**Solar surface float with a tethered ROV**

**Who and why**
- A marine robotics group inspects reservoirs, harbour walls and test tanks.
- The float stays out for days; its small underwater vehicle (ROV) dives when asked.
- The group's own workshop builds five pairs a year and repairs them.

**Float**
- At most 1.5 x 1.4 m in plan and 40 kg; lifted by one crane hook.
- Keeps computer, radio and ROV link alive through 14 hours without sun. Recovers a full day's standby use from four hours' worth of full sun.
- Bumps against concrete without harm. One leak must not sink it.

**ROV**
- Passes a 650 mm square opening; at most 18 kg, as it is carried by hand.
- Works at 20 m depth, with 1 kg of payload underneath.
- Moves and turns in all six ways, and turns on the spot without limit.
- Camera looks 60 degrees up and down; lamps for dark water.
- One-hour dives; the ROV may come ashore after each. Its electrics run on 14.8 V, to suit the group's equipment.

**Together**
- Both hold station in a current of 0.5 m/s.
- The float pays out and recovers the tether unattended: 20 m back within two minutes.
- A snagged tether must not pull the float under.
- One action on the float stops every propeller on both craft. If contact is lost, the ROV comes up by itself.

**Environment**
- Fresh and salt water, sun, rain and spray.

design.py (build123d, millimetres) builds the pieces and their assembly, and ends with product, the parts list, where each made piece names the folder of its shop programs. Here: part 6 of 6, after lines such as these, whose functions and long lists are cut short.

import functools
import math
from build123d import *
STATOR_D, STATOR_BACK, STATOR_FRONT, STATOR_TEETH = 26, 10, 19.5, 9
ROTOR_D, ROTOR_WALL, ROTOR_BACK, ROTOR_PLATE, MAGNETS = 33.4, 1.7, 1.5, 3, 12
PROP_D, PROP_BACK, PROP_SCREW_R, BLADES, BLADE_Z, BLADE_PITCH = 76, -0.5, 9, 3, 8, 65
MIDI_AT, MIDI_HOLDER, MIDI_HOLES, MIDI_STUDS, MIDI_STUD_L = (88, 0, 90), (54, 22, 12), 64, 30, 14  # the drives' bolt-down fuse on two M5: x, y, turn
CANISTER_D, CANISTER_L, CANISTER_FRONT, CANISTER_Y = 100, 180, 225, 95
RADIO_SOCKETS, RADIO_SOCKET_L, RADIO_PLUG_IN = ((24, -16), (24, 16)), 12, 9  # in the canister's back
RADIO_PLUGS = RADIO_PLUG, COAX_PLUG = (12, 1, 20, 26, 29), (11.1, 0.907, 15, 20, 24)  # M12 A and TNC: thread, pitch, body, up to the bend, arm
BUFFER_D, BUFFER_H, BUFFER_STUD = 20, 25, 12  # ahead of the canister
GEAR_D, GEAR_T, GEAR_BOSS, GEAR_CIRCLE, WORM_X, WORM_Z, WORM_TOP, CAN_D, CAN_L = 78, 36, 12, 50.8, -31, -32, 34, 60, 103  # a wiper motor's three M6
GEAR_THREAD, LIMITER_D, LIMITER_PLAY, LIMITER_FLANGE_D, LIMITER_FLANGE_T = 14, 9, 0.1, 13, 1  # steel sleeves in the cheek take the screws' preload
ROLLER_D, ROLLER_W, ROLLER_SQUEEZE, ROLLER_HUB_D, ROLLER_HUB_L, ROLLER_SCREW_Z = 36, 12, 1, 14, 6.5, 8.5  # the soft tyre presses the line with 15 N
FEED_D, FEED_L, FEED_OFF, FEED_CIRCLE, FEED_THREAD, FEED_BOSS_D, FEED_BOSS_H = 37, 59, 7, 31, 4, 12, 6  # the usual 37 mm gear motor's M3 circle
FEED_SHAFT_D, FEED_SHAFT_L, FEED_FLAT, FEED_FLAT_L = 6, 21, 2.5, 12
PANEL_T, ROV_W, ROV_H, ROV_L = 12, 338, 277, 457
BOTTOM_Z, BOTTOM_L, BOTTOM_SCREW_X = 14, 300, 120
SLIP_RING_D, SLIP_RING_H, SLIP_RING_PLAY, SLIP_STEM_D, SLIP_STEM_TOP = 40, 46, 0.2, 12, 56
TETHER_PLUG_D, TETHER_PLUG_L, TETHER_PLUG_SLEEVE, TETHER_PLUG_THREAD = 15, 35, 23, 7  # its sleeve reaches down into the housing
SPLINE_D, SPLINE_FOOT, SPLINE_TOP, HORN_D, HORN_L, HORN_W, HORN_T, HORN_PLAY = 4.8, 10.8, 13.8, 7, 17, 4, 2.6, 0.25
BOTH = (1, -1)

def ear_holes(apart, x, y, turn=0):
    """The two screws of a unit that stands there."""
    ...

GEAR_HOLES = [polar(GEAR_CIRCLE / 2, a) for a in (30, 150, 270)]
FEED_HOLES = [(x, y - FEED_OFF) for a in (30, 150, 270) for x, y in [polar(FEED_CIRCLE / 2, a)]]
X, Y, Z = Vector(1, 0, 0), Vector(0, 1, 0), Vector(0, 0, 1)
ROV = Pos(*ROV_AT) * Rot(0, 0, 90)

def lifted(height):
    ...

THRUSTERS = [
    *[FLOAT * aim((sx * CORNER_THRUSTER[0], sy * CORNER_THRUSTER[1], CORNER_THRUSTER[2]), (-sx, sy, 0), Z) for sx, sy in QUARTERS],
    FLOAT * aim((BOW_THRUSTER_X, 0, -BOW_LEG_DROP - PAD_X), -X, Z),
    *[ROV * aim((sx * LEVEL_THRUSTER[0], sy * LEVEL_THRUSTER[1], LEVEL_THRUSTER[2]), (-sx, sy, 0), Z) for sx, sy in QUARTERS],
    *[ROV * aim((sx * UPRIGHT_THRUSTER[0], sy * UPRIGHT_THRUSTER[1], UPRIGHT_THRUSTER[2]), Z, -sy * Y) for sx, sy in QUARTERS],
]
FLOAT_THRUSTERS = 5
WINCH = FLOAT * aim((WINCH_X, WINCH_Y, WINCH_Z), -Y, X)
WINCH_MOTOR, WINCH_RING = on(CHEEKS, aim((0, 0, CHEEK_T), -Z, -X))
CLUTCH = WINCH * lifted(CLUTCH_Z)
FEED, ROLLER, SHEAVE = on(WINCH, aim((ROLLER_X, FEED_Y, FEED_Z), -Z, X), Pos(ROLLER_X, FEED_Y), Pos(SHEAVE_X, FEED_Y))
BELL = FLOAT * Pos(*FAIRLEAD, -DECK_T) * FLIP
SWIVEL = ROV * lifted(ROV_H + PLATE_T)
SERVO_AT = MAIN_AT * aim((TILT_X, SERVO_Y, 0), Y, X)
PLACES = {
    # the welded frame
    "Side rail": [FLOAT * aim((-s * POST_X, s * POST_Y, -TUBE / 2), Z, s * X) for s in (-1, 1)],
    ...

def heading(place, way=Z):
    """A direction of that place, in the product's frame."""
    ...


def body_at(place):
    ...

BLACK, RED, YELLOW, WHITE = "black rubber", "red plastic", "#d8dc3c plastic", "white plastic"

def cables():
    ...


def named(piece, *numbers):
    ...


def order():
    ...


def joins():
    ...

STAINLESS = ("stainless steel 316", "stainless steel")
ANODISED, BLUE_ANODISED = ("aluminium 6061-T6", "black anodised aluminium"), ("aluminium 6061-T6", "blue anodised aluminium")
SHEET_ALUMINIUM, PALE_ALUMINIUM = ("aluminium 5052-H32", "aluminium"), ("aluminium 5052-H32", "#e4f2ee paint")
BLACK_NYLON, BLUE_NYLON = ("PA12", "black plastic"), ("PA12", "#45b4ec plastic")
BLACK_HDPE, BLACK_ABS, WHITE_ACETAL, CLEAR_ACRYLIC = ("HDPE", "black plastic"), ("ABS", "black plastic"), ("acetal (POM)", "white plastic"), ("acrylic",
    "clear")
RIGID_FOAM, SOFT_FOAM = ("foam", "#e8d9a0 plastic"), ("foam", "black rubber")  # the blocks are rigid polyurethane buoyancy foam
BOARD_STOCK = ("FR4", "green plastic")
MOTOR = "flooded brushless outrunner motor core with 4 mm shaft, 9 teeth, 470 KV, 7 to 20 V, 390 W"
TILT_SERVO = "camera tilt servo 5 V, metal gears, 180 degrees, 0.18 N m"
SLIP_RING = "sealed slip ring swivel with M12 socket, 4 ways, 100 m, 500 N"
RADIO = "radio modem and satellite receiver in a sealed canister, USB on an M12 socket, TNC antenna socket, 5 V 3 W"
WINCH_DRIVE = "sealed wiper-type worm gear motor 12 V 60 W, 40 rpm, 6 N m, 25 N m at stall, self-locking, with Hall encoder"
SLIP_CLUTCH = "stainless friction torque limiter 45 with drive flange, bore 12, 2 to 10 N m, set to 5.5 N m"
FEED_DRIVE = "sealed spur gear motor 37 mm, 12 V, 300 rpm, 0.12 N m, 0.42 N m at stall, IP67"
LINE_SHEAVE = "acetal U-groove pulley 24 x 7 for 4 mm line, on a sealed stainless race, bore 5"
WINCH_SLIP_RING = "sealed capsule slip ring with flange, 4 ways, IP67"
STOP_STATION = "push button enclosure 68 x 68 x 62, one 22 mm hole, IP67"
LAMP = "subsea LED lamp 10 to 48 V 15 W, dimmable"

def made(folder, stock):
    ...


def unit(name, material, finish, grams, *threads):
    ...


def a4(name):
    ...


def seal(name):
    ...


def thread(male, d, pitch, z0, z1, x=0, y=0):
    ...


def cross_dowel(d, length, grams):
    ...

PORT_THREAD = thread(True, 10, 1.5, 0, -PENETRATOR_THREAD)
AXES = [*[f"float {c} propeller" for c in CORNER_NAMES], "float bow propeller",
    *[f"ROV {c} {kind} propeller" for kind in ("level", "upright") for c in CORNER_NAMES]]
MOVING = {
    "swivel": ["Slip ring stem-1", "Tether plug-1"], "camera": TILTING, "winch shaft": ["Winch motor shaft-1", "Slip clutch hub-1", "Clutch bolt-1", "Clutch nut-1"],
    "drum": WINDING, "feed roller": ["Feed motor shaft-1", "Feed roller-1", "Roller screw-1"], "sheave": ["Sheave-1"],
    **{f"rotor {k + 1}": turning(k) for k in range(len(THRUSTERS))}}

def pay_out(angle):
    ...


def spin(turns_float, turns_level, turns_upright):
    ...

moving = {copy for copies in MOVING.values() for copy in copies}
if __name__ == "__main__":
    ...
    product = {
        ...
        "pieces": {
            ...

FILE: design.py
            "Switch nut": unit("switch fixing nut M22 x 1.5", "PA6", "black plastic", 2, thread(False, 22, 1.5, 0, 6)),
            "Stop box": unit(STOP_STATION, "PC", "light grey plastic", 42),
            "Stop box lid": unit(STOP_STATION, "PC", "yellow plastic", 44),
            "Stop box screw": a4("ISO4762 M4x14"),  # bedded in sealant
            "Stop box nut": a4("ISO10511 M4"),
            "Battery plate": made("battery_plate", SHEET_ALUMINIUM),
            "Battery": unit("LiFePO4 battery 12.8 V 22 Ah, 80 A, with protection board and thermistor", "ABS", "black plastic", 2700),
            "Battery strap": made("battery_strap", SHEET_ALUMINIUM),
            "Strap screw": a4("ISO4762 M4x8"),  # set with thread locker
            "Drive fuse holder": unit("MIDI fuse holder 32 V 200 A, two M5 studs 30 apart", "PA6", "black plastic", 38,
                *[thread(True, 5, 0.8, MIDI_HOLDER[2] + MIDI_STUD_L, MIDI_HOLDER[2], *p) for p in ear_holes(MIDI_STUDS, 0, 0)]),
            "Drive fuse": unit("MIDI bolt-down fuse 32 V 80 A", "PA6", "white plastic", 4),
            "Drive fuse nut": a4("ISO7040 M5"),
            "Fuse holder": unit("screw-down holder for one mini blade fuse, 32 V 30 A", "PA6", "black plastic", 6),
            "Charge fuse": unit("mini blade fuse 32 V 20 A", "PA6", "yellow plastic", 0.6),
            "Logic fuse": unit("mini blade fuse 32 V 5 A", "PA6", "beige plastic", 0.6),
            "Control plate": made("control_plate", SHEET_ALUMINIUM),
            "Standoff": a4("STANDOFF M2.5x8"),
            "Standoff screw": a4("ISO4762 M2.5x6"),  # set with thread locker
            "Solar charger": unit("MPPT solar charge controller 75 V 15 A", "ABS", "#1f6fc0 plastic", 500),
            "Contactor": unit("sealed DC contactor 100 A, coil 12 V 3 W", "PBT", "black plastic", 190),
            "Current sensor": unit("Hall current sensor 100 A, 5 V, 12 mm eye", "PBT", "#1f6fc0 plastic", 25),
            "Winch driver": unit("two-channel brushed speed controller 6 to 18 V, reversible, limited to 12 A and 1 A", "FR4", "black plastic", 24),
            "Signal terminal": unit("lever terminal strip, 6 ways, 10 A, on an adhesive carrier", "PA6", "light grey plastic", 9),
            "Chassis screw": a4("ISO4762 M4x10"),  # set with thread locker
            "Block screw": a4("ISO4762 M3x10"),  # set with thread locker
            "Pipe clip": unit("pipe clip 100 mm", "PP", "black plastic", 30),
            "Clip screw": a4("TAPPING 4.2x13"),
            "Radio canister": unit(RADIO, "ASA", "white plastic", 520,
                *[thread(True, *plug[:2], -CANISTER_L - RADIO_SOCKET_L, -CANISTER_L, *at) for at, plug in zip(RADIO_SOCKETS, RADIO_PLUGS)]),
            "Radio locking ring": unit(RADIO, "ASA", "black plastic", 20),
            "Radio plug": unit("circular cable plug M12 A, 4 ways, angled, keyed, wired by hand, IP67", "PBT", "black plastic", 24,
                thread(False, *RADIO_PLUG[:2], 0, RADIO_PLUG_IN)),
            "Coax plug": unit("angled TNC coaxial plug, crimped, IP67", "brass", "nickel", 20, thread(False, *COAX_PLUG[:2], 0, RADIO_PLUG_IN)),
            "Canister stop": unit("rubber stop buffer 20 x 25 with stainless M6 stud", "rubber EPDM", "black rubber", 14, thread(True, 6, 1, 0, -BUFFER_STUD)),
            "Fairlead": made("fairlead", WHITE_ACETAL),
            "Fairlead screw": a4("TAPPING 4.2x13"),
            "Winch cheek": made("winch_cheek", BLACK_HDPE),
            "Winch stay": made("winch_stay", BLACK_HDPE),
            "Stay screw": a4("ISO7380 M5x40"),
            "Winch screw": a4("ISO7380 M5x30"),
            "Axle bush": unit("plastic flanged sleeve bearing 20 x 23 x 11.5", "acetal (POM)", "beige plastic", 2.2),
            "Winch axle": made("winch_axle", STAINLESS),
            "Winch drum": made("winch_drum", BLACK_NYLON),
            "Tether coil": unit("neutrally buoyant tether line 4 mm, two twisted pairs and aramid cord, 500 N, 26 m", "polyurethane rubber", YELLOW, 330),
            "Lead grommet": unit("rubber sleeve grommet for an 8 mm hole, 14 long", "rubber EPDM", "black rubber", 0.3),
            "Slip clutch hub": unit(SLIP_CLUTCH, *STAINLESS, 150),
            "Slip clutch flange": unit(SLIP_CLUTCH, *STAINLESS, 78),
            "Clutch screw": a4("TAPPING 4.2x16"),
            "Clutch bolt": a4("ISO4762 M4x30"),
            "Clutch nut": a4("ISO10511 M4"),
            "Winch motor": unit(WINCH_DRIVE, "steel and aluminium", "black paint", 1200, *[thread(False, 6, 1, 0, -GEAR_THREAD, *p) for p in GEAR_HOLES]),
            "Winch motor shaft": unit(WINCH_DRIVE, *STAINLESS, 58),
            "Compression limiter": unit("flanged compression limiter sleeve for M6, 9 x 12", *STAINLESS, 3.6),
            "Winch motor screw": a4("ISO7380 M6x25"),  # set with thread locker
            "Winch ring case": unit(WINCH_SLIP_RING, "aluminium 6061-T6", "black paint", 40),
            "Winch ring rotor": unit(WINCH_SLIP_RING, *STAINLESS, 30),
            "Winch ring screw": a4("TAPPING 4.2x13"),
            "Axle set screw": a4("ISO4026 M4x12"),  # set with thread locker
            "Drum guard": made("drum_guard", BLACK_NYLON),
            "Drum guard screw": a4("TAPPING 4.2x25"),
            "Feed motor": unit(FEED_DRIVE, "steel and aluminium", "black paint", 170, *[thread(False, 3, 0.5, 0, -FEED_THREAD, *p) for p in FEED_HOLES]),
            "Feed motor shaft": unit(FEED_DRIVE, *STAINLESS, 7),
            "Feed motor screw": a4("ISO7380 M3x8"),  # set with thread locker
            "Feed roller": unit("drive roller 36 x 12, polyurethane 60 Shore A on an aluminium hub, bore 6", "polyurethane rubber", "black rubber", 18,
                {"male": False, "d": 3, "pitch": 0.5, "from": [FEED_SHAFT_D / 2, 0, ROLLER_SCREW_Z], "to": [ROLLER_HUB_D / 2, 0, ROLLER_SCREW_Z]}),
            "Roller screw": a4("ISO4026 M3x4"),  # set with thread locker
            "Sheave": unit(LINE_SHEAVE, *WHITE_ACETAL, 4),
            "Sheave race": unit(LINE_SHEAVE, *STAINLESS, 3),
            "Sheave bolt": a4("ISO4762 M5x35"),
            "Sheave nut": a4("ISO7040 M5"),
            "Computer": unit("single-board computer 85 x 56, 5 V 5 W, with attitude sensor hat", "FR4", "green plastic", 60),
            "Tether interface": unit("two-wire Ethernet tether interface module 7 to 28 V 2.5 W", "FR4", "#202830 plastic", 35),
            "Control board": made("control_board", BOARD_STOCK),
            "Network plug": unit("angled RJ45 plug of a patch lead", "PVC", "blue plastic", 3),
            "USB plug": unit("angled USB-A plug of a moulded lead", "PVC", "black plastic", 4),
            "Cross dowel": cross_dowel(5, PANEL_T, 6.2),
            "Clinch nut": a4("CLINCH M4"),
            "Bus bar": unit("single-pole bus bar terminal 100 A, one M5 stud and four M4 screws", "PBT", "black plastic", 42),
            "Speed controller": unit("brushless speed controller 30 A, 7 to 26 V, reversible", "FR4", "#2a62b8 plastic", 16),
            "Duct": made("duct", BLACK_NYLON),
            "Pad insert": {"bought": "INSERT M3x5"},
            "Motor base": made("motor_base", BLACK_NYLON),
            "Arm screw": a4("TAPPING 2.2x9.5"),
            "Sleeve bearing": unit("plastic flanged sleeve bearing 4 x 5.5 x 4", "acetal (POM)", "beige plastic", 0.15),
            "Stator": unit(MOTOR, "copper and steel in epoxy", "copper", 38),
            "Rotor": unit(MOTOR, "mild steel and NdFeB sealed in epoxy, shaft of stainless steel 316", "stainless steel", 52,
                *[thread(False, 3, 0.5, ROTOR_BACK, ROTOR_BACK + ROTOR_PLATE, s * PROP_SCREW_R) for s in BOTH]),
            "Thrust washer": a4("ISO7089 M4"),
            "Shaft collar": made("shaft_collar", STAINLESS),
            "Collar screw": a4("ISO4026 M3x4"),  # set with thread locker
            "Right propeller": made("right_propeller", BLUE_NYLON),
            "Left propeller": made("left_propeller", BLUE_NYLON),
            "Propeller screw": a4("ISO7380 M3x5"),  # set with thread locker for plastics
            "Nose cone": made("nose_cone", BLACK_NYLON),
            "Nose screw": a4("TAPPING 2.9x13"),
            "Short pad screw": a4("ISO7380 M3x10"),  # set with thread locker
            "Long pad screw": a4("ISO7380 M3x16"),  # set with thread locker
            "Side panel": made("side_panel", BLACK_HDPE),
            "Centre panel": made("centre_panel", BLACK_HDPE),
            "Bottom panel": made("bottom_panel", BLACK_HDPE),
            "Panel screw": a4("ISO7380 M5x40"),
            "Thruster guard": made("thruster_guard", BLACK_HDPE),
            "Guard screw": a4("ISO7380 M5x40"),
            "Cradle": made("cradle", ANODISED),
            "Cradle screw": a4("ISO4762 M4x20"),  # set with thread locker
            "Tube band": made("tube_band", ANODISED),
            "Tube liner": unit("self-adhesive rubber strip 12 x 3, 40 Shore A, 368 long", "rubber EPDM", "black rubber", 15),
            "Band screw": a4("ISO4762 M4x20"),  # with a nylon patch: liquid thread locker crazes acrylic
            "Battery saddle": made("battery_saddle", BLACK_NYLON),
            "Saddle screw": a4("TAPPING 4.2x25"),
            "Battery band": made("battery_band", BLACK_NYLON),
            "Battery band screw": a4("TAPPING 4.2x25"),
            "Ballast weight": unit("coated lead trim weight 200 g", "lead", "dark grey paint", 200),
            "Ballast screw": a4("TAPPING 4.2x25"),
            "Foam block": made("foam_block", RIGID_FOAM),
            "Blue cover": made("blue_cover", BLUE_NYLON),
            "Cover screw": a4("TAPPING 4.2x25"),
            "Lamp": unit(LAMP, "aluminium 6061-T6", "black paint", 95),
            "Lamp glass": unit(LAMP, "glass", "clear", 5),
            "Lamp clamp": made("lamp_clamp", BLACK_NYLON),
            "Lamp screw": a4("TAPPING 4.2x16"),
            "Lamp bolt": a4("ISO4762 M3x16"),
            "Lamp nut": a4("ISO10511 M3"),
            "Lead clip": unit("nylon cable clip for 4 mm cable, 10 wide", "PA6", "black plastic", 0.5),
            "Lead clip screw": a4("TAPPING 4.2x13"),
            "Top plate": made("top_plate", PALE_ALUMINIUM),
            "Plate screw": a4("ISO7380 M5x35"),
            "Swivel housing": made("swivel_housing", WHITE_ACETAL),
            "Swivel screw": a4("ISO4762 M4x12"),  # set with thread locker
            "Slip ring case": unit(SLIP_RING, "aluminium 6061-T6", "aluminium", 110),
            "Slip ring stem": unit(SLIP_RING, *STAINLESS, 60, thread(True, 12, 1, SLIP_STEM_TOP, SLIP_STEM_TOP - TETHER_PLUG_THREAD - 2)),
            "Slip ring screw": a4("ISO4026 M4x10"),
            "Tether plug": unit("wet-mateable tether plug M12, 4 ways, keyed, with stainless shell and locking sleeve, 500 N", "stainless steel and TPU", YELLOW, 30,
                thread(False, 12, 1, 0, TETHER_PLUG_THREAD)),
            "Strop bead": unit("rope grip bead 20 x 30", "PP", "#e6e04a plastic", 5),
            "Electronics tube": made("electronics_tube", CLEAR_ACRYLIC),
            "Large flange": made("large_flange", ANODISED),
            "Large radial seal": seal("ORING 97x3"),
            "Large face seal": seal("ORING 90x2"),
            "Penetrator cap": made("penetrator_cap", ANODISED),
            "Dome": unit("optical acrylic dome port 86 mm, 100 m", "acrylic", "clear", 55),
            "Dome ring": made("dome_ring", ANODISED),
            "Dome screw": a4("ISO4762 M3x14"),
            "Battery tube": made("battery_tube", CLEAR_ACRYLIC),
            "Small flange": made("small_flange", ANODISED),
            "Small radial seal": seal("ORING 71x3"),
            "Small face seal": seal("ORING 64x2"),
            "Battery cap": made("battery_cap", ANODISED),
            "Blank cap": made("blank_cap", ANODISED),
            "Cap screw": a4("ISO4762 M3x12"),
            "Penetrator": unit("potted cable penetrator M10 with O-ring", "aluminium 6061-T6", "#b8231f paint", 7, PORT_THREAD),
            "Vent plug": unit("enclosure vent M10 with relief valve that opens at 0.1 bar, release pin and O-rings, 100 m", "aluminium 6061-T6", "black paint", 10,
                PORT_THREAD),  # a hand pump draws the vacuum through its valve, which keeps it and lets a leak's pressure out
            "Depth sensor": unit("depth and temperature sensor M10, 30 bar, 5 V I2C", "aluminium 6061-T6", "#b8231f paint", 12, PORT_THREAD),
            "Power switch": unit("subsea rotary switch M10, 5 A, 100 m", "aluminium 6061-T6", "black paint", 16, PORT_THREAD),
            "Penetrator nut": unit("penetrator nut M10", "aluminium 6061-T6", "#b8231f paint", 1.2, thread(False, 10, 1.5, 0, 5)),
            "Battery pack": unit("lithium-ion pack 14.8 V 15.6 Ah, 130 A, with XT90 socket, fuse, thermistor and protection board with switch input", "PVC",
                "#2a62b8 plastic", 1150),
            "Battery plug": unit("XT90 battery plug, keyed, anti-spark, 90 A", "PA6", "yellow plastic", 8),
            "Battery pad": made("battery_pad", SOFT_FOAM),  # soft open-cell foam
            "Tray stud": a4("ROD M3x54"),
            "Tray spacer": made("tray_spacer", BLUE_ANODISED),
            "Bulkhead": made("bulkhead", BLACK_ABS),
            "Tray rod": made("tray_rod", BLUE_ANODISED),
            "Rod screw": a4("ISO4762 M3x10"),  # set with thread locker
            "Tray": made("tray", SHEET_ALUMINIUM),
            "Drive relay": unit("solid-state DC contactor 200 A, control 9 to 30 V, with current output", "PBT", "black plastic", 45),
            "Board screw": a4("ISO4762 M2.5x6"),
            "Bus bolt": a4("ISO4762 M3x20"),
            "Bus nut": a4("ISO10511 M3"),
            "Camera mount": made("camera_mount", BLACK_NYLON),
            "Mount screw": a4("TAPPING 2.9x9.5"),
            "Servo case": unit(TILT_SERVO, "PA6", "black plastic", 12.7),
            "Servo output": unit(TILT_SERVO, "PA6", "white plastic", 0.7, thread(False, 2, 0.4, SPLINE_TOP, SPLINE_TOP - 5)),
            "Servo screw": a4("TAPPING 2.2x9.5"),
            "Camera yoke": made("camera_yoke", BLACK_NYLON),
            "Yoke screw": a4("ISO4762 M2x6"),  # set with thread locker
            "Camera": unit("USB camera module 32 x 32, 5 V 1 W", "FR4", "black plastic", 14),
            "Camera screw": a4("TAPPING 2.2x6.5"),
        },
        "bodies": {
            "float": ["Deck-1"],
            "rov": [copy for piece, places in PLACES.items() for copy, at in zip(named(piece), places) if body_at(at) == "rov" and copy not in moving],
            **MOVING,
        },
        "joins": joins(),
        "joints": [
            # The winch pays out 0.45 to 0.8 m a turn. The ROV swims free in all six ways on the slack, up to 26 m away
            {"name": "winch", "type": "hinge", "on": "float", "moves": "winch shaft", "at": list((WINCH_MOTOR * lifted(-GEAR_BOSS)).position), "axis": heading(WINCH, -Z)},
            # The clutch slips at 44 N on the full drum and 76 N on its core, hauling or standing: a snagged line leaves the deck 13 above the water.
            {"name": "slip clutch", "type": "hinge", "on": "winch shaft", "moves": "drum", "at": list(CLUTCH.position), "axis": heading(WINCH, -Z),
                "holds_by": ["Slip clutch hub-1", "Slip clutch flange-1"]},
            # Whenever the drum turns, the feed roller pulls outward with 5 N: it draws slack line off the drum, and brakes the line that is hauled in.
            {"name": "tether feed", "type": "hinge", "on": "float", "moves": "feed roller", "at": list(FEED.position), "axis": heading(WINCH)},
            {"name": "sheave", "type": "hinge", "on": "float", "moves": "sheave", "at": list(SHEAVE.position), "axis": heading(WINCH, -Z)},
            {"name": "tether", "type": "ball", "slack": True, "on": "float", "moves": "swivel", "at": list(BELL.position), "axis": [0, 0, 1]},
            {"name": "ROV yaw", "type": "hinge", "on": "swivel", "moves": "rov", "at": list((SWIVEL * lifted(SLIP_RING_H / 2)).position), "axis": [0, 0, 1]},
            {"name": "camera tilt", "type": "hinge", "on": "rov", "moves": "camera", "at": list((SERVO_AT * lifted(SPLINE_FOOT - 4)).position),
                "axis": heading(SERVO_AT), "range": [-90, 90]},
            *[{"name": axis, "type": "hinge", "on": body_at(at), "moves": f"rotor {k + 1}", "at": list((at * lifted(STATOR_FRONT)).position),
                "axis": heading(at)} for k, (axis, at) in enumerate(zip(AXES, THRUSTERS))],
        ],
        "drives": [
            {"joint": "camera tilt", "by": ["Servo case-1", "Servo output-1"], "rated": 0.06, "peak": 0.18, "speed": 600},
            {"joint": "winch", "by": ["Winch motor-1", "Winch motor shaft-1"], "rated": 6, "peak": 14, "speed": 240},  # ahead of the clutch; the line is held to 0.33 m/s
            {"joint": "tether feed", "by": ["Feed motor-1", "Feed motor shaft-1"], "rated": 0.12, "peak": 0.2, "speed": 1800},
            *[{"joint": axis, "by": [f"Stator-{k + 1}", f"Rotor-{k + 1}"], "rated": 0.25,
                **({"peak": 0.33, "speed": 18000} if k < FLOAT_THRUSTERS else {"peak": 0.48, "speed": 21000})} for k, axis in enumerate(AXES)],
        ],
        "tools": [{"on": "Bottom panel-1", "at": list((ROV * lifted(BOTTOM_Z)).position), "payload_kg": 1}],
        "stands": False,  # neither hung nor bolted down: the float lies on the water, its deck 31 above it, and the ROV swims
        # Float, 12.8 V: solar module (29 V, 6 A) > plugs > charger (15 A) > charge lead (2 x 2.5 mm2) > 20 A fuse > battery (22 Ah, 80 A).
        #   The charger feeds the battery alone, and every load lies behind the isolator. All three returns are bolted on the battery's minus terminal.
        #   Drives: 80 A MIDI fuse > isolator > twin lead (2 x 10 mm2) > current sensor > contactor > plus bar > five speed controllers (30 A) > three-core leads > stators,
        #     and winch driver > winch motor (12 A) and feed motor (1 A); back by the minus bar and the twin lead's black core.
        #     A thruster draws 16 A at most; the control board reads the sensor and holds the sum to 60 A, or 80 A for ten seconds. In standby it drops the contactor.
        #   Logic: isolator > 5 A fuse > thin lead (2 x 0.75 mm2) > control board (10 A plug, 2.5 A fuse, 5 V 3 A) > tether interface, winch encoder, and
        #     computer > radio (USB, M12 plug) > antenna (TNC plug).
        #   Data: the computer's RJ45 > tether interface > signal terminal > the winch's slip ring > the tether's first pair > tether plug > swivel > the ROV's interface.
        #   Stop: the button's first contact lies in series with the contactor's coil, its second, through the tether's other pair, with the control of the ROV's
        #     drive relay. It cuts all thirteen thrusters and the winch, which then holds up to its clutch's setting, and leaves the computers running.
        #     A parted tether stops the ROV too.
        # ROV, 14.8 V: pack (15.6 Ah, 130 A, own fuse) > keyed plug > plus and minus lead. The switch in the battery cap turns the pack's output on and off.
        #   Drives: drive relay (200 A) > plus bar > eight speed controllers (30 A) > three-core leads > stators; back by the minus bar, on the tray's other face.
        #     A thruster draws 24 A at most; the control board reads the relay's current output and holds the sum to 90 A.
        #   Logic: the relay's input stud > 5 A fuse beside it > 0.75 mm2 > control board (10 A plug) > 2.5 A fuse > tether interface, tilt servo, depth sensor,
        #     and computer > camera. Both lamps (2.5 A) have a 3.5 A fuse of their own on the board, so that a cut lamp lead leaves the rest running.
        #   When the tether falls silent, the control board drops the relay, and the ROV floats up.
        # No thruster has a brake or an encoder: the controllers sense the windings. Each has a pulse lead from its control board.
        "cables": cables(),
        "order": order(),
        "show": [
            {"move": {**spin(2, 1, 4), **pay_out(200), "tether.tilt": 8, "camera tilt": -60}, "seconds": 1.5},
            {"move": {**spin(4, 5, 5), **pay_out(480), "tether.turn": -28, "ROV yaw": -70, "camera tilt": 60}, "seconds": 2},
            {"light": True, "move": {**spin(6, 9, 6), **pay_out(200), "tether.turn": -10, "tether.lean": 4, "ROV yaw": 120, "camera tilt": 30}, "seconds": 2},
            {"move": {**spin(8, 11, 2), **pay_out(0), "tether.tilt": 0, "tether.lean": 0, "tether.turn": 0, "ROV yaw": 0, "camera tilt": 0}, "seconds": 1.5},
        ],
        "spec": {"grams": 48000, "volts": 14.8},
    }
